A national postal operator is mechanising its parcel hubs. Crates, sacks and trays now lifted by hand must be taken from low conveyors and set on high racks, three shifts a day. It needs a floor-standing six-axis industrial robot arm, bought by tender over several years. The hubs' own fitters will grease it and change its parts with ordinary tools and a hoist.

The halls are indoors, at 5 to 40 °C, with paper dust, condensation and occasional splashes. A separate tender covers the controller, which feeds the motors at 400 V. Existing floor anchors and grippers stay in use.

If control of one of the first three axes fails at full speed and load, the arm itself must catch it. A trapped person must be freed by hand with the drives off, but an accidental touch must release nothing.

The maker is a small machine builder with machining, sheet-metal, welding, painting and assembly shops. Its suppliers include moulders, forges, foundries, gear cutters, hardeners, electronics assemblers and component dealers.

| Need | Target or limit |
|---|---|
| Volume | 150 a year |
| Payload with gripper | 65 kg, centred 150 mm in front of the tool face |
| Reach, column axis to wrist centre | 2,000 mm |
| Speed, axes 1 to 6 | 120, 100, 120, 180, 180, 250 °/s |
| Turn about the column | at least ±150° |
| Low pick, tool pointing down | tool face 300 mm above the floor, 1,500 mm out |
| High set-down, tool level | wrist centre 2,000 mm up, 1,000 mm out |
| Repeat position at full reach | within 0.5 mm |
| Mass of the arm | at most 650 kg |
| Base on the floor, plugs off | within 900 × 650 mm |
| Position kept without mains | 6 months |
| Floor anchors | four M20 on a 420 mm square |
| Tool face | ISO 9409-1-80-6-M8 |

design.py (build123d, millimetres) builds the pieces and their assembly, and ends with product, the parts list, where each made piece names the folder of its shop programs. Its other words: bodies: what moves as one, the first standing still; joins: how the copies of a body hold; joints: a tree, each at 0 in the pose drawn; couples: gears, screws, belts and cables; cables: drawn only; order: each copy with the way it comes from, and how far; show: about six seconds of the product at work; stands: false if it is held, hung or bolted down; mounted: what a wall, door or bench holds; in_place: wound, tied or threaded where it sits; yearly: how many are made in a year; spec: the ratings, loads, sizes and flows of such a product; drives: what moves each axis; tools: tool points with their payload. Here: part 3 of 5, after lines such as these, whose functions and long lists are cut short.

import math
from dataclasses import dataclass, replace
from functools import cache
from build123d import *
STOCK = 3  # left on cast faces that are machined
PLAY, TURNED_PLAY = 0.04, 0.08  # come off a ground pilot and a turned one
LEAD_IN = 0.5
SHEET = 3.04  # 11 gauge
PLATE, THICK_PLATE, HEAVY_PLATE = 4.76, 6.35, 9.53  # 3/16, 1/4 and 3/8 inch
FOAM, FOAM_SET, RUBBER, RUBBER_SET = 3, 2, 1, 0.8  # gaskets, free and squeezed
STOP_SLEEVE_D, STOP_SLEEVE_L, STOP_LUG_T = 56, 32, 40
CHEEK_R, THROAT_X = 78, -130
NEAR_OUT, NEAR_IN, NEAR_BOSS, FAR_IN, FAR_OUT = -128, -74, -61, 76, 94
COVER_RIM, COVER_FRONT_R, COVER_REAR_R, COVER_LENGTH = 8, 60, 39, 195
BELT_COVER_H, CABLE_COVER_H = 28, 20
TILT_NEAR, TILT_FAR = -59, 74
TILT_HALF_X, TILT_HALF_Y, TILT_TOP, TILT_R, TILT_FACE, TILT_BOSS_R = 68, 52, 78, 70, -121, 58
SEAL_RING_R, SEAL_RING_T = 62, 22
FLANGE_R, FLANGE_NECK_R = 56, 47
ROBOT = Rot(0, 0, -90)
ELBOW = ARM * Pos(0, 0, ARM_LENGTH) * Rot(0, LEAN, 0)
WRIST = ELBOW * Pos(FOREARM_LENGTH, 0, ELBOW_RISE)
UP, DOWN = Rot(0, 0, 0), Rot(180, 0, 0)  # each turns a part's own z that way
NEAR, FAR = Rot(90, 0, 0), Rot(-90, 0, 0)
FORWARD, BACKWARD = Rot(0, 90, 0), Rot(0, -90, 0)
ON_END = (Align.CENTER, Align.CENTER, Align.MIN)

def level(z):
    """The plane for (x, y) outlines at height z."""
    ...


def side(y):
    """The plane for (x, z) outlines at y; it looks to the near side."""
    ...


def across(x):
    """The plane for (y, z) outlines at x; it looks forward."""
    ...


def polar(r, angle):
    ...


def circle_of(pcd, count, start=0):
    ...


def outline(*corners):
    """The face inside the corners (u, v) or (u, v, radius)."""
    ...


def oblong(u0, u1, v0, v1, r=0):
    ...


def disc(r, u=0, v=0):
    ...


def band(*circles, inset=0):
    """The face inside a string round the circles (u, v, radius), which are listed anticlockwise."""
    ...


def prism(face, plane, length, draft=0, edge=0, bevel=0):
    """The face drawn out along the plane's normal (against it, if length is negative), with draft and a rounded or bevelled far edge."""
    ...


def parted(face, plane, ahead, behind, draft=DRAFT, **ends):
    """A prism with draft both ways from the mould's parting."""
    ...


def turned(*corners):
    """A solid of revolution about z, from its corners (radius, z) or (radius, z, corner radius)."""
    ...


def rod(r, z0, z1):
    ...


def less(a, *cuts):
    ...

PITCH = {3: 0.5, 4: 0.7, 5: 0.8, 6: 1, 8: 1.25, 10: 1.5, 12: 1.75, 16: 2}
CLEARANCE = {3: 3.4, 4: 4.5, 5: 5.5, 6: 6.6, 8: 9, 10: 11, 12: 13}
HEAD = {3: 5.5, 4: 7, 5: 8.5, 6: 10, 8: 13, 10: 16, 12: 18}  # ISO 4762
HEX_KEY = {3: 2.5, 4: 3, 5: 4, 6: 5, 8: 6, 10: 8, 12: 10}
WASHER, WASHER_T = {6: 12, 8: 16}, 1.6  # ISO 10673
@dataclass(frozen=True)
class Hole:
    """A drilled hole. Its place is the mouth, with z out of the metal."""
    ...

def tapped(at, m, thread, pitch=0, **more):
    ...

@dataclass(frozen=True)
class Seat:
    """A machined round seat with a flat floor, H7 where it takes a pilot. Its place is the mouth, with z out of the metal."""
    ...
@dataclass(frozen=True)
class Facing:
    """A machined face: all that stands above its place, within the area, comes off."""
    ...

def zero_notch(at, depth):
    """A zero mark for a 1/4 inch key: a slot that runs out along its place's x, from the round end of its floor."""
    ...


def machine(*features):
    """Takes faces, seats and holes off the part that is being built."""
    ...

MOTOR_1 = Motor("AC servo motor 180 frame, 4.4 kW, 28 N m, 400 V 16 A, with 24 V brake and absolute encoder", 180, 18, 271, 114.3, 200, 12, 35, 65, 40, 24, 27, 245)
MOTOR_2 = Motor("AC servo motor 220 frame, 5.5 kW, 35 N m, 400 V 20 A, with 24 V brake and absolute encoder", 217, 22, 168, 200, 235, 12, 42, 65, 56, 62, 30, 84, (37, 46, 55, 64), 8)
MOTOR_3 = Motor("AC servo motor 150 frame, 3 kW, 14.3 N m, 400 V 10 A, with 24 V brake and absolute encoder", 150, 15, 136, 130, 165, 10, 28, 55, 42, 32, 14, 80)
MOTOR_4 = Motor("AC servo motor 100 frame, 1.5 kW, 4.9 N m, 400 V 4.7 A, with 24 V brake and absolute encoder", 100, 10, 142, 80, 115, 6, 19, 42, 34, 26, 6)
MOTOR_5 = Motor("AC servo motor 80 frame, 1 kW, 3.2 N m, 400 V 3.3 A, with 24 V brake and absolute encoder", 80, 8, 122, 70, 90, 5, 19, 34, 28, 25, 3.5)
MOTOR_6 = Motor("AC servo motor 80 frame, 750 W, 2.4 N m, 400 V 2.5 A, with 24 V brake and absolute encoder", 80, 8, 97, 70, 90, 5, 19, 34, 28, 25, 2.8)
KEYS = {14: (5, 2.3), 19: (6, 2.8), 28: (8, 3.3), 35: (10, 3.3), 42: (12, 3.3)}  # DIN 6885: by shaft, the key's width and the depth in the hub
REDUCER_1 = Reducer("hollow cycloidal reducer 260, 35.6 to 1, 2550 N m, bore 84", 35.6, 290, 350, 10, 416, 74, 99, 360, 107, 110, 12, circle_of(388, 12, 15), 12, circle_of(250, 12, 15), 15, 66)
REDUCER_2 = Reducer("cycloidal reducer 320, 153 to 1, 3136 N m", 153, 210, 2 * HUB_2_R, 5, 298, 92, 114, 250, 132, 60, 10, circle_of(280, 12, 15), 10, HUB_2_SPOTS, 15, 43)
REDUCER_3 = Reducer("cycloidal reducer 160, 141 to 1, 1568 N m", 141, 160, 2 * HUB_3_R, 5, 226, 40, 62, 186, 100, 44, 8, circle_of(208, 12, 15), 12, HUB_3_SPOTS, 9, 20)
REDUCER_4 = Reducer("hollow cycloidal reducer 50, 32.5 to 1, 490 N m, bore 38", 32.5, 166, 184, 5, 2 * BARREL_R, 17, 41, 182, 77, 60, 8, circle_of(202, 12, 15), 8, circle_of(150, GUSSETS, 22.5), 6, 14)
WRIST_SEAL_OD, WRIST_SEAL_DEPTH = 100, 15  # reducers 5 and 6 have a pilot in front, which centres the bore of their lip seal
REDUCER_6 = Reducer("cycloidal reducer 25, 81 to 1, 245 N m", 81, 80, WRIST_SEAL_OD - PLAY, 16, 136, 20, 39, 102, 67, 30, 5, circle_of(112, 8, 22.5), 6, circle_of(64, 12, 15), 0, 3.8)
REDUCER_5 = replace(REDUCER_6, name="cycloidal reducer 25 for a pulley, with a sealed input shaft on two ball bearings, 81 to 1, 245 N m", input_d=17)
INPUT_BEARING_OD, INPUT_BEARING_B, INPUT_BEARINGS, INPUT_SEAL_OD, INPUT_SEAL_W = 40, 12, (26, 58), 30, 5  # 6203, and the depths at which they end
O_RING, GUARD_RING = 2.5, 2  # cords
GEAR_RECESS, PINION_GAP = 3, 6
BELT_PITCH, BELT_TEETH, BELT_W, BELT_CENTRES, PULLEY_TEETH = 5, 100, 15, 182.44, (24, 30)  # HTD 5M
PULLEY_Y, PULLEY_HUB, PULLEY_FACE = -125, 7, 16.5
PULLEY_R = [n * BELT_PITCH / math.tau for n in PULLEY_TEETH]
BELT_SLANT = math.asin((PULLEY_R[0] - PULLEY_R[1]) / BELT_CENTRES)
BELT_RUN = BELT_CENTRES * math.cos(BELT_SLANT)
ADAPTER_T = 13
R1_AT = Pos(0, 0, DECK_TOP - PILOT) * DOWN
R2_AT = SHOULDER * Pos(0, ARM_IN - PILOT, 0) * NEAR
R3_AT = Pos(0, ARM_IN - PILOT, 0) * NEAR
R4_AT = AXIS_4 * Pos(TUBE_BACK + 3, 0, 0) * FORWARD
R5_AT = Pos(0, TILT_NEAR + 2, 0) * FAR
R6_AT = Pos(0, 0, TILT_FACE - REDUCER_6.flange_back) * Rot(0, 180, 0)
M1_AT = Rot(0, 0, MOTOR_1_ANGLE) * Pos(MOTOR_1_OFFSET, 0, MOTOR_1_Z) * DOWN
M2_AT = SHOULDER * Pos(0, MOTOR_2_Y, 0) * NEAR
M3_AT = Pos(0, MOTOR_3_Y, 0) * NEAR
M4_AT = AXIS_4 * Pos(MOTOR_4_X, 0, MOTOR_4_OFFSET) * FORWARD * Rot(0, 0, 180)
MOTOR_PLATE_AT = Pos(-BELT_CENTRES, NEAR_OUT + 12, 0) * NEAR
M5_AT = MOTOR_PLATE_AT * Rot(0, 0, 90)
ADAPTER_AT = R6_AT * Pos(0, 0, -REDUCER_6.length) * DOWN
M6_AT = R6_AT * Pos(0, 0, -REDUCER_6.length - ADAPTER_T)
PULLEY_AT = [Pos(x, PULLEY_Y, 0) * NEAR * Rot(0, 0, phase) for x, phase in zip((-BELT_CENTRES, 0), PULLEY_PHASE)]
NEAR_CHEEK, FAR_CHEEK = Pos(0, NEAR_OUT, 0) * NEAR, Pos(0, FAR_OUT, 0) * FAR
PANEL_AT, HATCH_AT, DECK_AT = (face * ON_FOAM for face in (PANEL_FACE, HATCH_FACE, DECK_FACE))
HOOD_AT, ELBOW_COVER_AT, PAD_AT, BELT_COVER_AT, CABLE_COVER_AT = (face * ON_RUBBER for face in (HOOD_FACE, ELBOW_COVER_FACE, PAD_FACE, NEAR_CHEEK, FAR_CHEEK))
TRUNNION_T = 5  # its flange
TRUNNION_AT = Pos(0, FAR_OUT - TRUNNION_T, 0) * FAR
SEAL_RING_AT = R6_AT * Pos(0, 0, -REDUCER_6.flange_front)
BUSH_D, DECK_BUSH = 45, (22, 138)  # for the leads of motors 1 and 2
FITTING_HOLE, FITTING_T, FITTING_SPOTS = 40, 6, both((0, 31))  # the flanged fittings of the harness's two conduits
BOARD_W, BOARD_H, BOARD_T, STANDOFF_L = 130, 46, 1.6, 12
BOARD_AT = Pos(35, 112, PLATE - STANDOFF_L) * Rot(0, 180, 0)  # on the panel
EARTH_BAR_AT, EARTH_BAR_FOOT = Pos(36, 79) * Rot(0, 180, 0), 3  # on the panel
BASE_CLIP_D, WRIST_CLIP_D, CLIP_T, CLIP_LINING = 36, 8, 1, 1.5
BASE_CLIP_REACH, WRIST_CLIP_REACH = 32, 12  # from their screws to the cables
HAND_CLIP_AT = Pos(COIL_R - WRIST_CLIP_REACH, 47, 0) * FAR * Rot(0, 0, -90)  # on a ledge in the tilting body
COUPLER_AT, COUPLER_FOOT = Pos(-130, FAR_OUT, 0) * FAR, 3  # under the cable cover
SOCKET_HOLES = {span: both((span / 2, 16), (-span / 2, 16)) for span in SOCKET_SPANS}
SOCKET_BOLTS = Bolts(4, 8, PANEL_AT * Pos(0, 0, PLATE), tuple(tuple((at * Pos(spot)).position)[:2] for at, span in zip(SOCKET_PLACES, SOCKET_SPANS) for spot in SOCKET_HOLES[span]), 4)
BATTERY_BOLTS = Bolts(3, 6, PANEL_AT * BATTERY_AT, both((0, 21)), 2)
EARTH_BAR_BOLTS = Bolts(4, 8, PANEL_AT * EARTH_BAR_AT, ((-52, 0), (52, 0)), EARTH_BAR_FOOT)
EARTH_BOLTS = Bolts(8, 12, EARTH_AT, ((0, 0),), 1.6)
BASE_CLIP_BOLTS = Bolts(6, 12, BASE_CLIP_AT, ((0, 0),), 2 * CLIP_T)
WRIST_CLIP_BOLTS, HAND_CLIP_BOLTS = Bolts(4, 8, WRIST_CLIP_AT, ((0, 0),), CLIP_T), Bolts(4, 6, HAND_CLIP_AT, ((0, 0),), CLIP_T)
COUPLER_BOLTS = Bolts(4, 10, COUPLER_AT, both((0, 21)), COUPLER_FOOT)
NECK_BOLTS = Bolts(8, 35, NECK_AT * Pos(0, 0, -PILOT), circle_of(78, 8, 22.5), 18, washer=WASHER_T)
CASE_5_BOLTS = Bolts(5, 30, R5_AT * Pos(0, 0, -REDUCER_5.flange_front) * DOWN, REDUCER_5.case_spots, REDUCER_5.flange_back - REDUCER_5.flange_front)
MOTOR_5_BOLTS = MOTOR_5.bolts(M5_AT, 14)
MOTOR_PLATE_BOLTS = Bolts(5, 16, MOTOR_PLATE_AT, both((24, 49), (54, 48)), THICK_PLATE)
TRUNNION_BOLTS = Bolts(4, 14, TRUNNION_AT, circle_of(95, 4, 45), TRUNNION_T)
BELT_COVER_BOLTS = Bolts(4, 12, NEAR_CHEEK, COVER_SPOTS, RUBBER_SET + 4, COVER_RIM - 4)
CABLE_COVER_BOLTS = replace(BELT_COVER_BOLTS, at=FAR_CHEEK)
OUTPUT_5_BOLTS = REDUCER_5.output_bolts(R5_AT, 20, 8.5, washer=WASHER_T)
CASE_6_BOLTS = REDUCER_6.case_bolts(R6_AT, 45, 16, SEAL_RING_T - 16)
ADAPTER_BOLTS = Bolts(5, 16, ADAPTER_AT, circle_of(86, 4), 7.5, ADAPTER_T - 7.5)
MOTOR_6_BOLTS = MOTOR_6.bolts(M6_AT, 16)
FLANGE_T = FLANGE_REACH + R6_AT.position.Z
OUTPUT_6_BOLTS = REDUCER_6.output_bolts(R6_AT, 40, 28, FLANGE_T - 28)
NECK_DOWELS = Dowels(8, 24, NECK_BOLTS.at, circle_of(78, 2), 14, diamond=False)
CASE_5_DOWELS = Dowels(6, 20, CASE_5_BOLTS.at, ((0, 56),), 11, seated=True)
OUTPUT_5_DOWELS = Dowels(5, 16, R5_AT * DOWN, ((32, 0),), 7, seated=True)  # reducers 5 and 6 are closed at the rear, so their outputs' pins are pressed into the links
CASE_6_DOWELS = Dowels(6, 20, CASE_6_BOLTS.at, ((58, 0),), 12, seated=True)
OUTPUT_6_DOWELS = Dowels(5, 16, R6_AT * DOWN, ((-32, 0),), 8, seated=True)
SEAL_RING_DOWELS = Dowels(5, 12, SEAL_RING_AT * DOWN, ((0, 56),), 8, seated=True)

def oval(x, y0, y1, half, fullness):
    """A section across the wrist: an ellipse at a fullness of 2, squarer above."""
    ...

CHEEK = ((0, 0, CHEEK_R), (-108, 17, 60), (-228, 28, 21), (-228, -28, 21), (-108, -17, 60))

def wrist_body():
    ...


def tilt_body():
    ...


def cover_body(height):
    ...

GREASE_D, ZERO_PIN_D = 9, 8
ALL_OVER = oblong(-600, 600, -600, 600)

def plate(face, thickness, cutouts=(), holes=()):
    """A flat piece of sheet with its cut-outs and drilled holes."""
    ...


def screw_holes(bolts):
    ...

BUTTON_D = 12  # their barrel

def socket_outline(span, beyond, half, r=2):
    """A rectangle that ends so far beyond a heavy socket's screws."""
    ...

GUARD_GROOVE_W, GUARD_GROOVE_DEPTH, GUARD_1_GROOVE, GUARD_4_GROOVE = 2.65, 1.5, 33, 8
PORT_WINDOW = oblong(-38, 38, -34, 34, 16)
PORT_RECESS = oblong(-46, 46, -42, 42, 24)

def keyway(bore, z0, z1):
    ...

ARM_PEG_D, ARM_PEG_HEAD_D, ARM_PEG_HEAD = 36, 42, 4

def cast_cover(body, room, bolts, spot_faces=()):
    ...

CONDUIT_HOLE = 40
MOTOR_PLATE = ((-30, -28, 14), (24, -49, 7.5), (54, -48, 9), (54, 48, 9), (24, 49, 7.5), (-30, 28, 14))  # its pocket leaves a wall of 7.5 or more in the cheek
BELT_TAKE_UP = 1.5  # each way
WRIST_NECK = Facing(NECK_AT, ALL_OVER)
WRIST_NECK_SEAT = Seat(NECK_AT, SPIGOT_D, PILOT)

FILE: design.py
WRIST_INSERT_SEAT = Seat(NECK_BOLTS.at, 62, 16)  # for the rubber that grips the leads; the tube's lip shuts it in
ZERO_5_TURN = Rot(0, 0, 12)
WRIST_ZERO = zero_notch(FAR_CHEEK * ZERO_5_TURN * Pos(CHEEK_R, 0, FAR_IN - FAR_OUT - 1), FAR_OUT - FAR_IN + 1)
WRIST_NEAR, WRIST_FAR = Facing(NEAR_CHEEK, ALL_OVER), Facing(FAR_CHEEK, ALL_OVER)
WRIST_REDUCER_SEAT = Seat(NEAR_CHEEK, REDUCER_5.flange_d + 0.5, CASE_5_BOLTS.at.position.Y - NEAR_OUT, 0)

WRIST_SEAL_SEAT = Seat(CASE_5_BOLTS.at, WRIST_SEAL_OD, WRIST_SEAL_DEPTH + 2)
WRIST_PLATE_POCKET = Facing(MOTOR_PLATE_AT, band(*MOTOR_PLATE, inset=-2), 14)
WRIST_TRUNNION_RECESS = Seat(FAR_CHEEK, 106, TRUNNION_T, 0)
WRIST_TRUNNION_SEAT = Seat(TRUNNION_AT, 84, 14)


@cache
def wrist_rooms():
    rows = ((-288, -52, 50, 46, 2.2), (-245, -80, 70, 48, 2.8), (-205, -96, 78, 53, 3.6), (-165, -96, 79, 58, 4), (THROAT_X - 9, -96, 79, 62, 4))
    with BuildPart() as rooms:
        loft([oval(*row) for row in rows])
        add(BACKWARD * rod(26, 280, 340))
        add(prism(disc(52.5, -BELT_CENTRES) & oblong(-300, THROAT_X - 10, -42, 42), side(-20), 120))  # motor 5 goes in here
        add([at * rod(15.5, -2, 44) for at in replace(CASE_5_BOLTS, spots=CASE_5_BOLTS.spots + CASE_5_DOWELS.spots).places()])  # room for the tools above the reducer's screws and dowels
        add(prism(disc(30, -178), side(60), -50))  # the leads of motor 6 come out here
    return rooms.part


@cache
def cheek_pocket():
    return prism(band((0, 0, 60), (-94, 28, 16), (-94, -28, 16)), side(-140), -43, 2, edge=4)


def make_wrist_housing():
    with BuildPart() as wrist:
        add(wrist_body())
        add([wrist_rooms(), cheek_pocket()], mode=Mode.SUBTRACT)
        machine(WRIST_NECK, WRIST_NEAR, WRIST_FAR)
        machine(WRIST_NECK_SEAT, WRIST_REDUCER_SEAT, WRIST_PLATE_POCKET, WRIST_TRUNNION_RECESS)
        machine(WRIST_SEAL_SEAT, WRIST_TRUNNION_SEAT, WRIST_INSERT_SEAT)
        machine(*NECK_BOLTS.threads(), *CASE_5_BOLTS.threads(16), *MOTOR_PLATE_BOLTS.threads(), *TRUNNION_BOLTS.threads(13), *BELT_COVER_BOLTS.threads(), *CABLE_COVER_BOLTS.threads())
        machine(*NECK_DOWELS.tight(), *CASE_5_DOWELS.tight(), *WRIST_CLIP_BOLTS.threads(), *COUPLER_BOLTS.threads(), WRIST_ZERO)
    return wrist.part


MOTOR_PLATE_HOLES = MOTOR_5_BOLTS.within(MOTOR_PLATE_AT).threads(THICK_PLATE)


def make_motor_plate(holes=MOTOR_PLATE_HOLES):
    r = CLEARANCE[MOTOR_PLATE_BOLTS.m] / 2
    slots = [band((u - BELT_TAKE_UP, v, r), (u + BELT_TAKE_UP, v, r)) for u, v in MOTOR_PLATE_BOLTS.spots]
    return plate(band(*MOTOR_PLATE), THICK_PLATE, [disc(MOTOR_5.pilot / 2 + 0.1), *slots], holes)


COVER_HOLLOW = band((0, 0, COVER_FRONT_R - 3), (-COVER_LENGTH, 0, COVER_REAR_R - 3))


@cache
def cover_room(height):
    return prism(COVER_HOLLOW, level(-2), height - 2, 8, edge=3)


def make_wrist_cover_gasket():
    return plate(band(*CHEEK), RUBBER, [COVER_HOLLOW, *screw_holes(BELT_COVER_BOLTS)])


def make_belt_cover():
    return cast_cover(cover_body(BELT_COVER_H), cover_room(BELT_COVER_H), BELT_COVER_BOLTS.within(BELT_COVER_AT))


def make_cable_cover():
    return cast_cover(cover_body(CABLE_COVER_H), cover_room(CABLE_COVER_H), CABLE_COVER_BOLTS.within(CABLE_COVER_AT))


BEARING_D, BEARING_OD, BEARING_B = 80, 100, 10  # 61816-2RS
BEARING_GRIP = 0.02  # M7 in the tilting body; the inner ring slides on the trunnion, g6, as reducer 5 alone sets the body along its axis
BEARING_SEAT_D = BEARING_D - 0.02
TILT_SEAL_W = 10.5  # a lip seal runs on the trunnion outside the bearing
TRUNNION_NECK = TRUNNION_AT.position.Y - TILT_FAR - 1
TRUNNION_L, TRUNNION_BORE = TRUNNION_NECK + TILT_SEAL_W + BEARING_B + 2.5, 70
TRUNNION_PILOT = WRIST_TRUNNION_SEAT.d - PLAY
TRUNNION = (
    (TRUNNION_BORE / 2 + 2, TRUNNION_T), (52, TRUNNION_T), (52, 0), (TRUNNION_PILOT / 2, 0), (TRUNNION_PILOT / 2, -TRUNNION_NECK), (BEARING_SEAT_D / 2, -TRUNNION_NECK),
    (BEARING_SEAT_D / 2, 1.5 - TRUNNION_L), (BEARING_D / 2 - 1, -TRUNNION_L), (TRUNNION_BORE / 2 + 1, -TRUNNION_L), (TRUNNION_BORE / 2, 1 - TRUNNION_L), (TRUNNION_BORE / 2, TRUNNION_T - 2),
)


def make_trunnion():
    with BuildPart() as trunnion:
        revolve(Plane.XZ * outline(*TRUNNION), Axis.Z)
        machine(*TRUNNION_BOLTS.within(TRUNNION_AT).clear())
    return trunnion.part


# ================================================================ tilting body and flange
TILT_NEAR_FACE = Facing(Pos(0, TILT_NEAR, 0) * NEAR, disc(TILT_BOSS_R + 3))
TILT_REDUCER_5_SEAT = Seat(TILT_NEAR_FACE.at, REDUCER_5.output_d, 2)
TILT_FAR_FACE = Facing(Pos(0, TILT_FAR, 0) * FAR, disc(TILT_BOSS_R + 3))
TILT_BEARING_SEAT = Seat(TILT_FAR_FACE.at, BEARING_OD - BEARING_GRIP, TILT_SEAL_W + BEARING_B)
TILT_SCREW_FACE = Seat(R5_AT * Pos(0, 0, OUTPUT_5_BOLTS.grip + 8), 78, 8, 0)  # under the heads of the output's screws
TILT_ZERO = zero_notch(TILT_FAR_FACE.at * ZERO_5_TURN * Pos(TILT_BOSS_R + 1, 0, -14), 14)
TILT_BOTTOM = Facing(Pos(0, 0, TILT_FACE) * DOWN, ALL_OVER)
TILT_REDUCER_6_SEAT = Seat(TILT_BOTTOM.at, REDUCER_6.pilot_d, 31)


@cache
def tilt_room():
    with BuildPart() as room:
        add(parted(outline((-58, -84), (58, -84), (58, 17), (31, 67), (-31, 67), (-58, 17)), side(0), 43, 43, 0, bevel=16))
        add([rod(REDUCER_6.pilot_d / 2 + 0.5, -91, -78), rod(REDUCER_6.pilot_d / 2 - STOCK, -135, -80)])
        add(prism(oblong(-43, 43, -43, 43, 18), level(-88), 30))
        add([FAR * rod(46, 20, 90), NEAR * rod(25, 30, 70)])
        add(prism(band((0, 0, 7), (0, 45, 12)), Plane(HAND_CLIP_AT), -5), mode=Mode.SUBTRACT)  # ledge for the clip of motor 6's leads
    return room.part


def make_tilting_body():
    with BuildPart() as tilt:
        add(tilt_body())
        add(tilt_room(), mode=Mode.SUBTRACT)
        machine(TILT_NEAR_FACE, TILT_FAR_FACE, TILT_BOTTOM, TILT_SCREW_FACE)
        machine(TILT_REDUCER_5_SEAT, TILT_BEARING_SEAT, TILT_REDUCER_6_SEAT)
        machine(*OUTPUT_5_BOLTS.clear(), *OUTPUT_5_DOWELS.tight(OUTPUT_5_BOLTS.grip), *CASE_6_BOLTS.threads(), *CASE_6_DOWELS.tight(), *HAND_CLIP_BOLTS.threads(5), TILT_ZERO)
    return tilt.part


ADAPTER_SPIGOT = 72
ADAPTER_SPIGOT_R = (ADAPTER_SPIGOT - TURNED_PLAY) / 2
ADAPTER = ((18, -2), (ADAPTER_SPIGOT_R - 0.5, -2), (ADAPTER_SPIGOT_R, -1.5), (ADAPTER_SPIGOT_R, 0), (50, 0), (50, ADAPTER_T), (MOTOR_6.pilot / 2 + 0.5, ADAPTER_T), (MOTOR_6.pilot / 2, ADAPTER_T - 0.5), (MOTOR_6.pilot / 2, ADAPTER_T - 4), (18, ADAPTER_T - 4))
ADAPTER_HOLES = [*ADAPTER_BOLTS.within(ADAPTER_AT).clear(), *MOTOR_6_BOLTS.within(ADAPTER_AT).threads(ADAPTER_T)]


def make_motor_adapter():
    with BuildPart() as adapter:
        revolve(Plane.XZ * outline(*ADAPTER), Axis.Z)
        machine(*ADAPTER_HOLES)
    return adapter.part


SEAL_RING = (
    (WRIST_SEAL_OD / 2 + LEAD_IN, 0), (SEAL_RING_R, 0), (SEAL_RING_R, SEAL_RING_T - 0.5), (SEAL_RING_R - 0.5, SEAL_RING_T),
    (FLANGE_NECK_R + 1, SEAL_RING_T), (FLANGE_NECK_R + 1, WRIST_SEAL_DEPTH), (WRIST_SEAL_OD / 2, WRIST_SEAL_DEPTH), (WRIST_SEAL_OD / 2, LEAD_IN),
)  # the seal is pressed up to a shoulder in the bore that takes the reducer's pilot
SEAL_RING_HOLES = [replace(h, depth=SEAL_RING_T + 1) for h in CASE_6_BOLTS.within(SEAL_RING_AT).clear()]
SEAL_RING_ZERO = zero_notch(Pos(SEAL_RING_R + 1, 0, SEAL_RING_T - 8), 8)


def make_seal_ring():
    with BuildPart() as ring:
        revolve(Plane.XZ * outline(*SEAL_RING), Axis.Z)
        machine(*SEAL_RING_HOLES, *SEAL_RING_DOWELS.within(SEAL_RING_AT).tight(), SEAL_RING_ZERO)
    return ring.part


# The tool's face is ISO 9409-1-80-6-M8: spigot 100 h8 for a recess 6 deep, bore 50 H7, six M8 and an 8 H7 pin hole on a circle of 80
TOOL_PCD, TOOL_SPIGOT, TOOL_SPIGOT_L, TOOL_BORE = 80, 100, 6.5, 50
TOOL_FLANGE = (
    (REDUCER_6.output_d / 2 + 0.5, -3), (FLANGE_NECK_R, -3), (FLANGE_NECK_R, 12), (FLANGE_R - 1, 12), (FLANGE_R, 13), (FLANGE_R, FLANGE_T - TOOL_SPIGOT_L - 1), (FLANGE_R - 1, FLANGE_T - TOOL_SPIGOT_L), (TOOL_SPIGOT / 2, FLANGE_T - TOOL_SPIGOT_L),
    (TOOL_SPIGOT / 2, FLANGE_T - 0.5), (TOOL_SPIGOT / 2 - 0.5, FLANGE_T), (TOOL_BORE / 2 + 0.5, FLANGE_T), (TOOL_BORE / 2, FLANGE_T - 0.5), (TOOL_BORE / 2, FLANGE_T - 8), (10, FLANGE_T - 8), (10, 0),
    (REDUCER_6.output_d / 2, 0), (REDUCER_6.output_d / 2, -2.5),
)
TOOL_HOLES = [*[tapped(Pos(u, v, FLANGE_T), 8, 14) for u, v in circle_of(TOOL_PCD, 6, 30)], Hole(Pos(TOOL_PCD / 2, 0, FLANGE_T), 8, 10, reamed=True)]
FLANGE_ZERO = zero_notch(Pos(FLANGE_R + 1, 0, 12), FLANGE_T - 12)


def make_tool_flange():
    with BuildPart() as flange:
        revolve(Plane.XZ * outline(*TOOL_FLANGE), Axis.Z)
        machine(*OUTPUT_6_BOLTS.within(R6_AT).clear(), *OUTPUT_6_DOWELS.within(R6_AT).tight(), *TOOL_HOLES, FLANGE_ZERO)
    return flange.part


# ================================================================ bought pieces
RUN = 0.05  # radial play between the parts of a unit that turn on each other


def hexagon(flats):
    return outline(*circle_of(flats / math.cos(math.pi / 6), 6))


def ring(d, od, z0, z1):
    return turned((d / 2, z0), (od / 2, z0), (od / 2, z1), (d / 2, z1))


def screw_blank(m, length, head_d, head_h, key, socket):
    with BuildPart() as screw:
        head = [(head_d / 2, 0), (head_d / 2, 0.9 * head_h), (head_d / 2 - 0.1 * head_h, head_h)] if head_h else [(m / 2, 0)]
        revolve(Plane.XZ * outline((0, -length), (m / 2 - 0.6, -length), (m / 2, 0.6 - length), *[(m / 2, 0)] * bool(head_h), *head, (0, head_h)), Axis.Z)
        extrude(level(head_h) * hexagon(key), amount=-socket, mode=Mode.SUBTRACT)
    return screw.part


@cache
def make_cap_screw(m, length):
    return screw_blank(m, length, HEAD[m], m, HEX_KEY[m], 0.55 * m)


@cache
def make_washer_screw(m, length):
    """ISO 10644: its hardened washer is captive, and spreads the head's load on aluminium."""
    with BuildPart() as screw:
        add([Pos(0, 0, WASHER_T) * make_cap_screw(m, length), rod(WASHER[m] / 2, 0, WASHER_T)])
    return screw.part


def make_set_screw(m, length):  # set with threadlocker
    return screw_blank(m, length, m, 0, m / 2, m / 2)


def make_grease_plug():  # DIN 906, set with sealant; its taper of 1 in 16 is left out
    return screw_blank(10, 8, 10, 0, 5, 4)


DIAMOND_PLAY, DIAMOND_LAND, DIAMOND_FLATS = 0.03, 1 / 6, 0.85  # comes off a diamond head; its lands and its width over the flats, in diameters


@cache
def make_dowel(d, length, head=0):
    """ISO 8734, m6; or a diamond pin on such a shank, whose head may stand 0.15 off its hole's centre along x."""
    r, shank = d / 2 + 0.005, length - head
    with BuildPart() as dowel:
        top = [(r, shank), ((d - DIAMOND_PLAY) / 2, shank), ((d - DIAMOND_PLAY) / 2, length, 0.8)] if head else [(r, length, 0.8)]
        revolve(Plane.XZ * outline((0, 0), (d / 2 - 0.45, 0), (r, 1.6), *top, (0, length)), Axis.Z)
        if head:
            land = DIAMOND_LAND * d / 2
            tip = land + math.sqrt(((d - DIAMOND_PLAY) / 2) ** 2 - land**2)
            with BuildSketch(level(shank)):
                Circle(d)
                add(outline(*circle_of(2 * tip, 4)) & oblong(-DIAMOND_FLATS * d / 2, DIAMOND_FLATS * d / 2, -d, d), mode=Mode.SUBTRACT)
            extrude(amount=head, mode=Mode.SUBTRACT)
    return dowel.part


def make_earth_washer():
    return ring(8.4, 16, 0, EARTH_BOLTS.grip)


def make_standoff():
    return ring(3, 4.2, 0, STANDOFF_L)


def o_ring_bore(pilot):
    return round(pilot) + 4


GROOVE_DEPTH = 1.9


def o_ring_groove(pilot):
    """In a flange that lies below z = 0."""
    return ring(o_ring_bore(pilot) - 0.8, o_ring_bore(pilot) + 5.8, -GROOVE_DEPTH, 0)


IN_GROOVE = Pos(0, 0, -GROOVE_DEPTH / 2)


def torus(bore, cord):
    with BuildPart() as seal:
        Torus((bore + cord) / 2, cord / 2)
    return seal.part


def make_o_ring(pilot):
    return torus(o_ring_bore(pilot), O_RING)


def make_guard_o_ring(d):
    return torus(d - 2 * GUARD_GROOVE_DEPTH, GUARD_RING)


def make_shaft_seal(d, od, w):
    """The air side lies on z = 0; the lip is drawn as it sits on the shaft."""
    h = min((od - d) / 2, w)
    casing = [(od / 2 - a * h, b * w) for a, b in ((0.07, 0), (0, 0.1), (0, 0.9), (0.07, 1), (0.24, 1), (0.28, 0.28))]
    lip = [(d / 2 + a * h, b * w) for a, b in ((0.3, 0.28), (0.25, 0.42), (0.4, 0.62), (0.36, 0.88), (0.23, 0.95), (0, 0.72), (0.205, 0.28), (0.22, 0))]
    with BuildPart() as seal:
        revolve(Plane.XZ * outline(*casing, *lip), Axis.Z)
    return seal.part


BEARING_SEALS = Pos(0, 0, 0.7), Pos(0, 0, BEARING_B - 1.7)


def bearing_ring(d, od):
    with BuildPart() as race:
        with BuildSketch(Plane.XZ):
            add(oblong(d / 2, od / 2, 0, BEARING_B, 0.4))
            add(disc(2.6, (BEARING_D + BEARING_OD) / 4, BEARING_B / 2), mode=Mode.SUBTRACT)
        revolve(axis=Axis.Z)
    return race.part


def make_bearing_outer_ring():
    return less(bearing_ring(93, BEARING_OD), *[at * make_bearing_seal() for at in BEARING_SEALS])


def make_bearing_inner_ring():
    return bearing_ring(BEARING_D, 87)


def make_bearing_seal():
    """It lies on z = 0, in a groove of the outer ring, and its lip presses on the inner one."""
    return ring(86.6, 95, 0, 1)


def make_bearing_balls():
    with BuildPart() as balls:
        add(ring(89.1, 90.9, 4, 8))  # cage
        with Locations((0, 0, BEARING_B / 2)), PolarLocations((BEARING_D + BEARING_OD) / 4, 33):
            Sphere(2.5)
    return balls.part


# ---------------------------------------------------------------- motors
PILOT_L, SHAFT_PLAY, SOCKET_THREAD, SOCKET_PITCH = 3, 0.02, 40, 1.5  # round power connectors of size 1.5
SMALL_SOCKET = oblong(-7, 7, -6, 6, 2)


def motor_section(m, inset=0):
    half, notch = m.frame / 2 - inset, m.notch
    quarter = ((half, -notch, 1), (half, notch, 1), (notch, notch, HEAD[m.m] / 2 + 1))
    return outline(*[(*tuple((Rot(0, 0, a) * Pos(u, v)).position)[:2], r) for a in (0, 90, 180, 270) for u, v, r in quarter]) & disc(m.corner - inset)


def journal(m):
    return m.shaft / 2 + 3


def shaft_key(shaft, z0, z1):
    width, depth = KEYS[shaft]
    return prism(oblong(shaft / 2 - 3, shaft / 2 + depth - 0.2, (SHAFT_PLAY - width) / 2, (width - SHAFT_PLAY) / 2), level(z0), z1 - z0)


def small_socket(at):
    return prism(SMALL_SOCKET, Plane(at).offset(-1), 7)


def large_socket(at):
    return [prism(oblong(-25, 25, -25, 25, 5), Plane(at).offset(-1), 9), at * rod(SOCKET_THREAD / 2, 0, 24)]


def grooves(m, half):
    """Between the cooling ribs, on all four sides."""
    with BuildSketch() as sketch:
        with PolarLocations(half, 4), Locations(*[(0, s * v) for v in m.ribs for s in (1, -1)]):
            Rectangle(10, 5)
    return sketch.sketch


def make_motor_stator(m):
    with BuildPart() as stator:
        extrude(oblong(-m.frame / 2, m.frame / 2, -m.frame / 2, m.frame / 2) & disc(m.corner), amount=-m.flange)
        extrude(motor_section(m), amount=m.brake_l - m.length)
        add(prism(disc((m.pilot - PLAY) / 2), level(0), PILOT_L, bevel=LEAD_IN))
        if m.ribs:
            extrude(level(-m.flange - 6) * grooves(m, m.frame / 2), amount=-m.length, mode=Mode.SUBTRACT)
        if m.socket and m.socket < m.length - m.brake_l:
            add(large_socket(m.power_socket))
        add([rod(journal(m) + RUN, -m.length, PILOT_L), rod(0.28 * m.frame + 0.6, -m.length, -m.flange - 4)], mode=Mode.SUBTRACT)
        if m is not MOTOR_5 and m is not MOTOR_6:
            add(o_ring_groove(m.pilot), mode=Mode.SUBTRACT)
        extrude([disc(CLEARANCE[m.m] / 2, u, v) for u, v in circle_of(m.pcd, 4, 45)], amount=-m.flange, mode=Mode.SUBTRACT)
    return stator.part


def make_motor_brake(m):
    with BuildPart() as brake:
        add(prism(motor_section(m) & oblong(*[s * (m.frame / 2 - m.step) for s in (-1, 1, -1, 1)]), level(m.brake_l - m.length), -m.brake_l, bevel=0.5))
        if m.ribs:
            extrude(grooves(m, m.frame / 2 - m.step), amount=-m.length, mode=Mode.SUBTRACT)
        if m is MOTOR_1:  # heads of its tie screws
            with Locations(level(-m.length)), PolarLocations(0, 4):
                add(prism(disc(5, m.frame / 2 - 9, m.notch - 9), level(0), -8, bevel=1))
        if m.socket > m.length - m.brake_l:
            add(large_socket(m.power_socket))
        add(rod(journal(m) + RUN, -m.length, 0), mode=Mode.SUBTRACT)
    return brake.part


def make_motor_encoder(m):
    with BuildPart() as cap:
        add(prism(disc(m.cap_r), level(-m.length), -m.cap_l, edge=m.cap_r / 8))
        if m.step:
            add(prism(disc(m.cap_r + 2 * m.step), level(-m.length), -m.cap_l / 4, edge=2))
        add([prism(oblong(-m.cap_l / 4, m.cap_l / 4, -m.cap_r, m.cap_r) if m.step else ALL_OVER, Plane(m.encoder_socket), m.cap_r), rod(5 + RUN, -m.length - 11, 0)], mode=Mode.SUBTRACT)
        add([small_socket(at) for at in ([m.encoder_socket] if m.large else [m.encoder_socket, m.power_socket])])
    return cap.part


def make_motor_rotor(m, shoulder=PINION_GAP, end_hole=()):
    s, j, core = (m.shaft - SHAFT_PLAY) / 2, journal(m), 0.28 * m.frame
    front, rear = -m.flange - 4.1, m.brake_l - m.length + 0.1
    with BuildPart() as rotor:
        add(turned((0, m.shaft_l), (s - LEAD_IN, m.shaft_l), (s, m.shaft_l - LEAD_IN), (s, shoulder), (j, shoulder), (j, front), (core, front), (core, rear), (j, rear), (j, 0.5 - m.length), (5, 0.5 - m.length), (5, -m.length - 10), (0, -m.length - 10)))
        add(shaft_key(m.shaft, shoulder + 4, m.shaft_l - 2))
        if end_hole:
            machine(*end_hole)
    return rotor.part


def make_power_plug():
    """A right-angled round plug with a coupling nut; its lead leaves along +x."""
    with BuildPart() as plug:
        add([turned((0, 8), (24, 8), (24, 32), (19, 37), (0, 37)), prism(oblong(-17, 17, -17, 17, 8), level(30), 33, edge=2), Pos(0, 0, LARGE_EXIT[2]) * FORWARD * rod(13, 0, LARGE_EXIT[0])])
        add([rod(SOCKET_THREAD / 2, 0, 24), Pos(0, 0, LARGE_EXIT[2]) * FORWARD * rod(8.2, 10, LARGE_EXIT[0])], mode=Mode.SUBTRACT)
    return plug.part


def make_small_plug():
    """A keyed, latched plug; its lead leaves along +z."""
    with BuildPart() as plug:
        add(prism(oblong(-9, 9, -8, 8, 3), level(0), SMALL_EXIT[2], bevel=2))
        add([prism(offset(SMALL_SOCKET, -0.02).face(), level(0), 6), rod(3.7, 9, SMALL_EXIT[2])], mode=Mode.SUBTRACT)
    return plug.part


LARGE_EXIT, SMALL_EXIT = (34, 0, 48), (0, 0, 16)


# ---------------------------------------------------------------- reducers
def make_reducer_case(g, holes=()):
    bore, (front, rear), inner = g.output_d / 2 + RUN, g.races, (g.output_d - g.race) / 2
    pilot = (g.pilot_d - PLAY) / 2
    outside = [(g.case_d / 2 - 1, -g.case_front), (g.case_d / 2, -g.case_front - 1), (g.case_d / 2, -g.flange_front)] if g.flange_front > g.case_front else []
    outside += [(g.flange_d / 2 - 1, -g.flange_front), (g.flange_d / 2, -g.flange_front - 1), (g.flange_d / 2, -g.flange_back), (pilot, -g.flange_back), (pilot, LEAD_IN - g.length), (pilot - LEAD_IN, -g.length)]
    if g.seal:
        back, mouth = [(bore, -g.length)], [(bore, -g.case_front - min(g.seal, 12)), (g.output_d / 2 + g.seal, -g.case_front - min(g.seal, 12)), (g.output_d / 2 + g.seal, -g.case_front)]
    else:
        recess, depth = (INPUT_SEAL_OD / 2, INPUT_SEAL_W) if g is REDUCER_5 else (ADAPTER_SPIGOT / 2, 2.2)
        back = [(recess, -g.length), (recess, depth - g.length), (g.input_d / 2 + RUN, depth - g.length), (g.input_d / 2 + RUN, -g.carrier_l - 0.5), (bore, -g.carrier_l - 0.5)]
        mouth = [(bore, -g.case_front)]
    with BuildPart() as case:
        revolve(Plane.XZ * outline(*outside, *back, (bore, g.race - rear), (inner, g.race - rear), (inner, -front), (bore, -front), *mouth), Axis.Z)
        if g.seal:
            add(Pos(0, 0, -g.flange_back) * DOWN * o_ring_groove(g.pilot_d), mode=Mode.SUBTRACT)
        extrude([level(-g.flange_front) * disc(CLEARANCE[g.case_m] / 2, u, v) for u, v in g.case_spots], amount=g.flange_front - g.flange_back, mode=Mode.SUBTRACT)
        if holes:
            machine(*holes)
    return case.part


def input_collar(g, play=0):
    return rod(g.input_d / 2 + 3 + play, 5 - g.carrier_l - play, 10 - g.carrier_l + play)


def make_reducer_carrier(g, holes, front_bore=0, front_l=10, grooves=()):
    """Its front is closed, unless it has a bore for a guard tube."""
    r, (front, rear) = (g.output_d - PLAY) / 2, g.races
    neck, lip, first = g.output_d / 2 - g.race, (g.output_d - g.race) / 2 - 1, g.race - front + RUN
    with BuildPart() as carrier:
        add(turned((0, 0), (r - LEAD_IN, 0), (r, -LEAD_IN), (r, first + 1), (lip, first + 1), (lip, first), (neck, first), (neck, -rear - RUN), (lip, -rear - RUN), (lip, -g.carrier_l), (0, -g.carrier_l)))
        if g is REDUCER_5:
            add([rod(g.input_d / 2 + 1, -g.length, -front_l), rod(INPUT_BEARING_OD / 2 - 3, -INPUT_BEARINGS[1], -front_l), *[rod(INPUT_BEARING_OD / 2, -depth, INPUT_BEARING_B - depth) for depth in INPUT_BEARINGS]], mode=Mode.SUBTRACT)
        else:
            add([rod(g.input_d / 2 + RUN, -g.length, -front_l), input_collar(g, RUN)], mode=Mode.SUBTRACT)
        if front_bore:
            add(rod(front_bore / 2, -g.length, 0), mode=Mode.SUBTRACT)
        machine(*holes)
        for at in grooves:
            add(at * o_ring_groove(GREASE_D), mode=Mode.SUBTRACT)
    return carrier.part


def unit_bearing(d, od, width):
    """A bearing inside a reducer; it stands on z = 0."""
    middle, section = (d + od) / 2, (od - d) / 2
    with BuildPart() as bearing:
        add(ring(d, od, 0, width))
        add([ring(middle - section / 2, middle + section / 2, z, z + width / 5) for z in (0, 0.8 * width)], mode=Mode.SUBTRACT)
    return bearing.part


def make_main_bearing(g):
    """One of the pair of angular-contact bearings that carry the joint."""
    return unit_bearing(g.output_d - 2 * g.race + 2 * RUN, g.output_d + 2 * RUN, g.race)


def make_input_bearing():
    """One of the two that take the belt's pull."""
    return unit_bearing(REDUCER_5.input_d + 2 * RUN, INPUT_BEARING_OD, INPUT_BEARING_B)


def make_reducer_seal(g):
    """Its lip is drawn 0.5 into the carrier that it presses on."""
    return make_shaft_seal(g.output_d - 1, g.output_d + 2 * g.seal, min(g.seal, 12))


def make_hollow_input(g, bore, start, end, holes):
    with BuildPart() as sleeve:
        add([turned((0, -start), ((g.input_d - PLAY) / 2, -start), ((g.input_d - PLAY) / 2, LEAD_IN - end), (g.input_d / 2 - LEAD_IN, -end), (0, -end)), input_collar(g)])
        add(rod(bore / 2, -end, 0), mode=Mode.SUBTRACT)
        machine(*holes)
    return sleeve.part


def make_keyed_input(g, motor, bolts):
    """The input gear comes loose with its reducer. A screw draws it on to the motor's shaft, and it goes in and out with the motor."""
    tip = bolts.at.position.Z
    mouth = tip - motor.shaft_l + PINION_GAP + 2
    with BuildPart() as sleeve:
        add(rod(g.input_d / 2, mouth, tip + bolts.grip))
        machine(Seat(Pos(0, 0, mouth) * DOWN, motor.shaft, tip - mouth), *bolts.clear())
        add(keyway(motor.shaft, mouth, tip), mode=Mode.SUBTRACT)
    return sleeve.part


INPUT_5_D, PULLEY_FLANGE = 14, 1
PULLEY_L = PULLEY_HUB + 2 * PULLEY_FLANGE + PULLEY_FACE
INPUT_5_AT = PULLEY_AT[1] * Pos(0, 0, PULLEY_Y - R5_AT.position.Y) * DOWN


def make_input_shaft():
    shoulder = PULLEY_Y - R5_AT.position.Y
    with BuildPart() as shaft:
        add([rod(REDUCER_5.input_d / 2, shoulder, INPUT_BEARING_B - INPUT_BEARINGS[0]), rod(12, INPUT_BEARING_B - INPUT_BEARINGS[1] + RUN, -INPUT_BEARINGS[0] - RUN)])
        add(prism(disc((INPUT_5_D - SHAFT_PLAY) / 2), level(shoulder), 0.5 - PULLEY_L, bevel=LEAD_IN))
        add(shaft_key(INPUT_5_D, shoulder - PULLEY_L + 3, shoulder - 3))
    return shaft.part


# ---------------------------------------------------------------- belt drive of axis 5
PULLEY_HUB_D, PULLEY_SCREW, PULLEY_SCREW_L = 32, 4, 6
BELT_BACK, BELT_LAND, BELT_TOOTH = 1.168, 0.572, ((0.58, 1.942), (1.069, 1.608), (1.436, 0.969), (1.8, 0))
BELT_AT = Pos(-BELT_CENTRES, PULLEY_Y - PULLEY_HUB - PULLEY_FLANGE - PULLEY_FACE / 2, 0) * NEAR


def pulley_hole(bore):
    return Hole(Pos(0, PULLEY_HUB_D / 2, PULLEY_HUB / 2) * FAR, PULLEY_SCREW, (PULLEY_HUB_D - bore) / 2 + 1, PULLEY_SCREW, PITCH[PULLEY_SCREW], (PULLEY_HUB_D - bore) / 2)


def make_pulley(teeth, bore, flanged):
    r = teeth * BELT_PITCH / math.tau - BELT_LAND
    with BuildPart() as pulley:
        with BuildSketch(level(PULLEY_HUB)):
            Circle(r)
            with PolarLocations(r, teeth):
                add(outline((0.3, 1.625), (-2.16, 1.525, 1.48), (-2.16, -1.525, 1.48), (0.3, -1.625)), mode=Mode.SUBTRACT)
        extrude(amount=PULLEY_L - PULLEY_HUB)
        add([rod(PULLEY_HUB_D / 2, 0, PULLEY_HUB), *[rod(r + 2.2, z, z + PULLEY_FLANGE) for z in (PULLEY_HUB, PULLEY_L - PULLEY_FLANGE) if flanged]])
        add([rod(bore / 2, 0, PULLEY_L), keyway(bore, 0, PULLEY_L), pulley_hole(bore).at * rod(PULLEY_SCREW / 2, -PULLEY_HUB_D / 2, 0)], mode=Mode.SUBTRACT)
    return pulley.part


def on_belt(s, h):
    """The point s along the belt, clockwise from the top of the motor's pulley, and h outside its pitch line."""
    (r1, r2), a = PULLEY_R, BELT_SLANT
    wrap = r2 * (math.pi - 2 * a)
    if s < BELT_RUN:
        return (r1 + h) * math.sin(a) + s * math.cos(a), (r1 + h) * math.cos(a) - s * math.sin(a)
    if (s := s - BELT_RUN) < wrap:
        return BELT_CENTRES + (r2 + h) * math.sin(a + s / r2), (r2 + h) * math.cos(a + s / r2)
    if (s := s - wrap) < BELT_RUN:
        return BELT_CENTRES + (r2 + h) * math.sin(a) - s * math.cos(a), -(r2 + h) * math.cos(a) - s * math.sin(a)
    return polar(r1 + h, math.degrees(a - (s - BELT_RUN) / r1) - 90)


def make_belt():
    tooth = [(-u, depth) for u, depth in BELT_TOOTH[::-1]] + list(BELT_TOOTH)
    with BuildPart() as belt:
        with BuildSketch(level(-BELT_W / 2)):
            add(band((0, 0, PULLEY_R[0] + BELT_BACK), (BELT_CENTRES, 0, PULLEY_R[1] + BELT_BACK)))
            add(outline(*[on_belt((k + 0.5) * BELT_PITCH + u, -BELT_LAND - depth) for k in range(BELT_TEETH) for u, depth in tooth]), mode=Mode.SUBTRACT)
        extrude(amount=BELT_W)
    return belt.part


# ---------------------------------------------------------------- fittings
GRIP, CAST_GRIP = 0.8, 2  # by which a rubber sleeve is larger than a cut hole and a cast one
INSERT_GRIP, LEAD_GRIP = 1.5, 0.4  # by which an insert is larger than its bore, and a clamp's rubber narrower than its leads
BUFFER_D, BUFFER_H, BUFFER_STUD = 25, 25, 10


SLEEVE_D, SLEEVE_H, TIE_W, TIE_T = 43, 15, 4.8, 1.3


def make_cable_tie():
    """Drawn tight round the deck bush's sleeve, it closes the rubber on the leads."""
    with BuildPart() as tie:
        add([rod(SLEEVE_D / 2 + TIE_T, -TIE_W / 2, TIE_W / 2), prism(oblong(SLEEVE_D / 2, SLEEVE_D / 2 + 6, -4, 4, 1), level(-4), 8)])
        add(rod(SLEEVE_D / 2 - 0.1, -4, 4), mode=Mode.SUBTRACT)
    return tie.part


def clip(loop, inside, tab, width, m):
    """A band round cables that run along x, with its tab under a screw at the origin."""
    with BuildPart() as band_clip:
        extrude([across(0) * loop, across(0) * tab], amount=width / 2, both=True)
        extrude(across(0) * inside, amount=width, both=True, mode=Mode.SUBTRACT)
        Cylinder(CLEARANCE[m] / 2, 3 * CLIP_T, align=ON_END, mode=Mode.SUBTRACT)
    return band_clip.part

def make_base_clip():  # DIN 3016-1
    r = BASE_CLIP_D / 2
    return clip(disc(r + 2 * CLIP_T, BASE_CLIP_REACH, r + 2.5 * CLIP_T), disc(r, BASE_CLIP_REACH, r + 2.5 * CLIP_T), oblong(-8, BASE_CLIP_REACH, 0, 2 * CLIP_T), 15, BASE_CLIP_BOLTS.m)


LINING_R = (WRIST_CLIP_D - LEAD_GRIP) / 2 + CLIP_LINING
CLIP_EYE = Pos(0, WRIST_CLIP_REACH, LINING_R + CLIP_T / 2)


def make_wrist_clip():  # DIN 3016-1
    _, reach, height = CLIP_EYE.position
    return clip(disc(height, reach, height), disc(LINING_R, reach, height), oblong(-5, reach, 0, CLIP_T), 9, WRIST_CLIP_BOLTS.m)


def make_clip_lining():
    """It squeezes the bunch, and stands out past the band's edges."""
    return ring(WRIST_CLIP_D - LEAD_GRIP, 2 * LINING_R, -5.5, 5.5)


def make_trunnion_liner():
    """A plastic bush, in which the loop of motor 6 slides. Its flange lies on z = 0."""
    r, bore = TRUNNION_BORE / 2 + 0.04, 65 / 2
    return turned((bore, 2, 1.5), (40, 2), (40, 0), (r, 0), (r, -27), (r - 0.6, -28), (bore, -28, 0.5))


COUPLER_HALF, COUPLER_H, COUPLER_WAYS = 16, 12, {"power": 8, "encoder": -8}
COUPLER_L, COUPLER_END = 11, 27  # from its screws to the socket's ends, and to the plug's


def coupler_shell(x0, x1, inset=0):
    return prism(oblong(inset - COUPLER_HALF, COUPLER_HALF - inset, inset, COUPLER_H - inset, 3 - inset), across(x0), x1 - x0)


def coupler_entries(x0, x1):
    return [Pos(0, y, COUPLER_H / 2) * FORWARD * rod(3.7, x0, x1) for y in COUPLER_WAYS.values()]


def make_coupler_socket():
    """The leads of motor 6 come in from -x; the plug of the loop goes on from +x."""
    with BuildPart() as socket:
        add([coupler_shell(-COUPLER_L, COUPLER_L), coupler_shell(COUPLER_L, COUPLER_L + 6, 1.5), prism(band(*[(u, v, 5) for u, v in COUPLER_BOLTS.spots]), level(0), COUPLER_FOOT)])
        add(coupler_entries(-COUPLER_L, 0), mode=Mode.SUBTRACT)
        extrude(screw_holes(COUPLER_BOLTS), amount=COUPLER_FOOT, mode=Mode.SUBTRACT)
    return socket.part


def make_coupler_plug():
    return less(coupler_shell(COUPLER_L, COUPLER_END), coupler_shell(COUPLER_L, COUPLER_L + 6, 1.52), *coupler_entries(COUPLER_END - 7, COUPLER_END))


EARTH_WAYS, EARTH_PITCH, EARTH_BAR_H = 10, 9, 20
EARTH_SPOTS = tuple((EARTH_PITCH * (k - (EARTH_WAYS - 1) / 2), 0) for k in range(EARTH_WAYS))


def make_earth_bar():
    """Each way takes one conductor, from the front."""
    half = EARTH_WAYS * EARTH_PITCH / 2 + 1
    with BuildPart() as bar:
        add([prism(oblong(-half, half, -6, 6, 1), level(0), EARTH_BAR_H), prism(band(*[(u, v, 5) for u, v in EARTH_BAR_BOLTS.spots]), level(0), EARTH_BAR_FOOT)])
        extrude([level(EARTH_BAR_H) * disc(2.5, u, v) for u, v in EARTH_SPOTS], amount=-12, mode=Mode.SUBTRACT)
        extrude(screw_holes(EARTH_BAR_BOLTS), amount=EARTH_BAR_FOOT, mode=Mode.SUBTRACT)
    return bar.part


LUG_END = (16, 0, 2.8)


def make_ring_lug():  # DIN 46234; its wire leaves along +x
    with BuildPart() as lug:
        extrude(band((0, 0, 5.5), (9, 0, 2.4)), amount=1)
        add(Pos(0, 0, LUG_END[2] + 0.1) * FORWARD * rod(2.8, 9, LUG_END[0]))
        add([rod(3.25, 0, 1), Pos(0, 0, LUG_END[2] + 0.1) * FORWARD * rod(1.8, 9, LUG_END[0])], mode=Mode.SUBTRACT)
    return lug.part


# Each lead's diameter, and its place in the trunk, in its socket, in the two conduits, in the deck's bush and in the wrist's neck
LEADS = {"power 1": 14, "power 2": 16, "power 3": 12, **{f"power {n}": 7 for n in (4, 5, 6)}, **{f"encoder {n}": 6 for n in range(1, 7)}, "earth": 3.5}
IN_TRUNK = {
    "power 1": (10.5, 2), "power 2": (0, -9.5), "power 3": (-2.5, 4), "power 4": (2.5, 14), "power 5": (-4.5, 13.5), "power 6": (11.5, -8.5), "earth": (9, -13), "base earth": (-9, -13.5),
    "encoder 1": (-11, -8), "encoder 2": (-14.5, -0.5), "encoder 3": (-11.5, 4.5), "encoder 4": (-10.5, 10.5), "encoder 5": (8.5, 12), "encoder 6": (-9, -2),
}
IN_SOCKET = {
    "power 1": (-7, 2), "power 2": (10, -5), "power 3": (27, 3), "power 4": (7, 10), "power 5": (16, 10), "power 6": (-16, -8),
    "encoder 1": (-18, -8), "encoder 2": (0, -8), "encoder 3": (0, 5), "encoder 4": (18, -8), "encoder 5": (18, 5), "encoder 6": (-18, 5),
}
IN_CONDUIT = {"power 3": (0, 7.5), "power 4": (5, -8.5), "power 5": (-9.5, 2.5), "power 6": (-8.5, -5.5), "earth": (4.5, -0.5), "encoder 3": (10, -3), "encoder 4": (9.5, 4), "encoder 5": (-2.5, -10), "encoder 6": (-1, -3)}
IN_BUSH = {"power 1": (-8.5, 0), "power 2": (8, 0), "encoder 1": (-1.5, -11), "encoder 2": (-1, 11)}
IN_NECK = {"power 5": (-8, -8), "encoder 5": (8, -8), "power 6": (-8, 8), "encoder 6": (8, 8)}
CONDUIT_D, CONDUIT_BORE, CUFF_D, CUFF_L, CUFF_Z, FITTING_BEND, INSERT_D, INSERT_L = 34.5, 29, 44, 26, 20, 44, 34, 12  # corrugated conduit NW 29
STRAIGHT_CUFF, ANGLED_CUFF = Pos(0, 0, CUFF_Z), Pos(FITTING_BEND, 0, FITTING_BEND) * FORWARD  # where the conduit ends


def lead_holes(places, z0, z1, under=0):
    return [Pos(spot) * rod((LEADS[name] - under) / 2, z0, z1) for name, spot in places.items()]


def make_deck_bush():
    """Its lip springs out behind the plate; it has a hole for each lead."""
    lip = ((BUSH_D / 2, -SHEET), (BUSH_D / 2 + 1.5, -SHEET), (BUSH_D / 2 - 1, -SHEET - 4), (0, -SHEET - 4))
    return less(turned((0, SLEEVE_H), (SLEEVE_D / 2, SLEEVE_H, 1), (SLEEVE_D / 2, 4), (27, 4, 1.5), (27, 0), (BUSH_D / 2, 0), *lip), *lead_holes(IN_BUSH, -10, 20))


def make_conduit_fitting(cuff):
    """The conduit locks into its cuff; its spigot holds the insert."""
    with BuildPart() as fitting:
        add([prism(disc(25) + band(*[(u, v, 7) for u, v in FITTING_SPOTS]), level(0), FITTING_T), prism(disc(FITTING_HOLE / 2 - 0.2), level(0), -INSERT_L, bevel=1)])
        for r, mode in ((FITTING_HOLE / 2, Mode.ADD), (CONDUIT_BORE / 2, Mode.SUBTRACT)):
            if cuff is ANGLED_CUFF:
                revolve(disc(r), Axis((FITTING_BEND, 0, 0), (0, 1, 0)), 90, mode=mode)
            else:
                extrude(disc(r), amount=CUFF_Z, mode=mode)
        add(cuff * turned((CONDUIT_D / 2 + 0.1, 0), (CUFF_D / 2, 0), (CUFF_D / 2, CUFF_L, 1.5), (CONDUIT_D / 2 + 0.1, CUFF_L, 1)))
        add([rod(INSERT_D / 2, -INSERT_L, 0), *[Pos(spot) * rod(CLEARANCE[5] / 2, 0, FITTING_T) for spot in FITTING_SPOTS]], mode=Mode.SUBTRACT)
    return fitting.part


def make_fitting_insert():
    """It seals the fitting and grips each lead, so that no pull or slack passes."""
    return less(rod((INSERT_D + INSERT_GRIP) / 2, -INSERT_L / 2, INSERT_L / 2), *lead_holes(IN_CONDUIT, -INSERT_L, INSERT_L))


def make_neck_insert():
    """It grips the leads of motors 5 and 6, so that the twist of axis 4 ends here and not at their plugs."""
    seat = WRIST_INSERT_SEAT
    return less(prism(disc((seat.d + INSERT_GRIP) / 2), level(0), -seat.depth, bevel=1), *lead_holes(IN_NECK, -seat.depth, 0, LEAD_GRIP))


def make_stop_sleeve():
    """It is stretched over its peg."""
    r = (ARM_PEG_D - GRIP) / 2
    return turned((r, 0), (STOP_SLEEVE_D / 2, 0, 2), (STOP_SLEEVE_D / 2, -STOP_SLEEVE_L, 2), (r, -STOP_SLEEVE_L))


def make_port_grommet():
    with BuildPart() as grommet:
        add([prism(offset(PORT_RECESS, -1.5).face(), level(0), 5, edge=1.5), prism(offset(PORT_WINDOW, CAST_GRIP / 2).face(), level(0), -9, bevel=1)])
        add([prism(oblong(-34, 34, -30, 30, 14), level(2), 4), prism(oblong(-33, 33, -29, 29, 12), level(-2), -8)], mode=Mode.SUBTRACT)
        add(turned((0, 0), (13, 0), (11, 11, 2), (6, 11), (6, 4), (0, 4)))
    return grommet.part


def make_conduit_gland():
    with BuildPart() as gland:
        add([turned((0, -11), (11.5, -11), (12.5, -10), (12.5, 0), (28, 0), (28, 3), (25, 3), (25, 44, 4), (17, 48), (9, 48), (9, 42), (0, 42)), prism(hexagon(54), level(3), 20, bevel=2)])
        add(rod(9, -11, 38), mode=Mode.SUBTRACT)
    return gland.part


def make_conduit_bush():
    with BuildPart() as bush:
        add([prism(disc(37.5) & oblong(-29, 40, -40, 40), level(0), 18, edge=3), prism(disc((CONDUIT_HOLE + GRIP) / 2), level(0), -10, bevel=1)])
        add([rod(10, 4, 18), rod(15, -10, 1)], mode=Mode.SUBTRACT)
    return bush.part


def make_buffer_stud():
    return turned((0, -BUFFER_STUD), (2.4, -BUFFER_STUD), (3, 0.6 - BUFFER_STUD), (3, 0), (BUFFER_D / 2 - 0.3, 0), (BUFFER_D / 2 - 0.3, 2), (0, 2))


def make_buffer_rubber():
    return prism(disc(BUFFER_D / 2), level(2), BUFFER_H - 2, edge=3)


def make_heavy_socket(span):
    """A bulkhead housing of series B with its insert; its holes lie on span x 32. Its one locking lever lies along +y and swings out that way."""
    with BuildPart() as socket:
        add([prism(socket_outline(span, 5, 21.5, 4), level(0), SOCKET_BOLTS.grip), prism(socket_outline(span, -5, 20, 4), level(0), 22, edge=1), prism(socket_outline(span, -9.5, 17), level(0), -16, bevel=1)])
        add([prism(socket_outline(span, -8.5, 16.5), level(10), 13), prism(socket_outline(span, -12.5, 14), level(-6), -11), *[Pos(u, v) * rod(CLEARANCE[4] / 2, 0, 5) for u, v in SOCKET_HOLES[span]]], mode=Mode.SUBTRACT)
        for s in (1, -1):
            add(prism(band((0, 14, 5), (26, 27, 4)), across(s * (span / 2 - 5.5)), 1.8 * s))
        add(Pos(0, 26, 27) * FORWARD * rod(3.5, 5 - span / 2, span / 2 - 5))
    return socket.part


def make_button():
    r = BUTTON_D / 2
    with BuildPart() as button:
        add(turned((0, 1.8), (4.5, 1.8), (4.5, 1.5), (r + 0.2, 1.5), (r + 1, 0.7), (r + 1, 0), (r, 0), (r, -12), (r - 1, -12), (r - 1, -18), (0, -18)))
        with Locations((-2.5, 0, -20), (2.5, 0, -20)):
            Box(0.5, 2.2, 6)
    return button.part


def make_button_nut():
    return less(prism(hexagon(14), level(0), -3), rod(BUTTON_D / 2, -3, 0))


CELL_D, CELL_L, CELL_SPOTS = 14.5, 50.5, ((-7.6, 9.3), (7.6, 9.3))


def make_cell_holder():
    with BuildPart() as holder:
        add([prism(oblong(-29, 29, -16.5, 16.5, 1), level(0), 13), prism(band((0, -21, 5), (0, 21, 5)), level(0), BATTERY_BOLTS.grip)])
        add([Pos(0, y, z) * FORWARD * rod(CELL_D / 2, -CELL_L / 2, CELL_L / 2) for y, z in CELL_SPOTS], mode=Mode.SUBTRACT)
        extrude(screw_holes(BATTERY_BOLTS), amount=BATTERY_BOLTS.grip, mode=Mode.SUBTRACT)
    return holder.part


def make_cell():
    return prism(disc(CELL_D / 2), level(0), CELL_L, edge=0.5)


# ================================================================ where it all stands in the product
MOTORS = {1: (MOTOR_1, ROBOT * M1_AT), 2: (MOTOR_2, ROBOT * M2_AT), 3: (MOTOR_3, ELBOW * M3_AT), 4: (MOTOR_4, ELBOW * M4_AT), 5: (MOTOR_5, WRIST * M5_AT), 6: (MOTOR_6, WRIST * M6_AT)}
REDUCERS = {1: (REDUCER_1, ROBOT * R1_AT), 2: (REDUCER_2, ROBOT * R2_AT), 3: (REDUCER_3, ELBOW * R3_AT), 4: (REDUCER_4, ELBOW * R4_AT), 5: (REDUCER_5, WRIST * R5_AT), 6: (REDUCER_6, WRIST * R6_AT)}
M1, M2, M3, M4, M5, M6 = (at for _, at in MOTORS.values())
R1, R2, R3, R4, R5, R6 = (at for _, at in REDUCERS.values())
PANEL = ROBOT * PANEL_AT
BOARD = PANEL * BOARD_AT
ON_SHAFT = Pos(0, 0, PINION_GAP)
PLUG_TURNS = {1: 90, 2: 180, 3: -90}  # the way each power lead leaves, about its socket
POWER_PLUGS = {n: at * m.power_socket * Rot(0, 0, PLUG_TURNS.get(n, 0)) for n, (m, at) in MOTORS.items()}
ENCODER_PLUGS = {n: at * m.encoder_socket for n, (m, at) in MOTORS.items()}
BUSH = ROBOT * DECK_AT * Pos(*DECK_BUSH, SHEET)
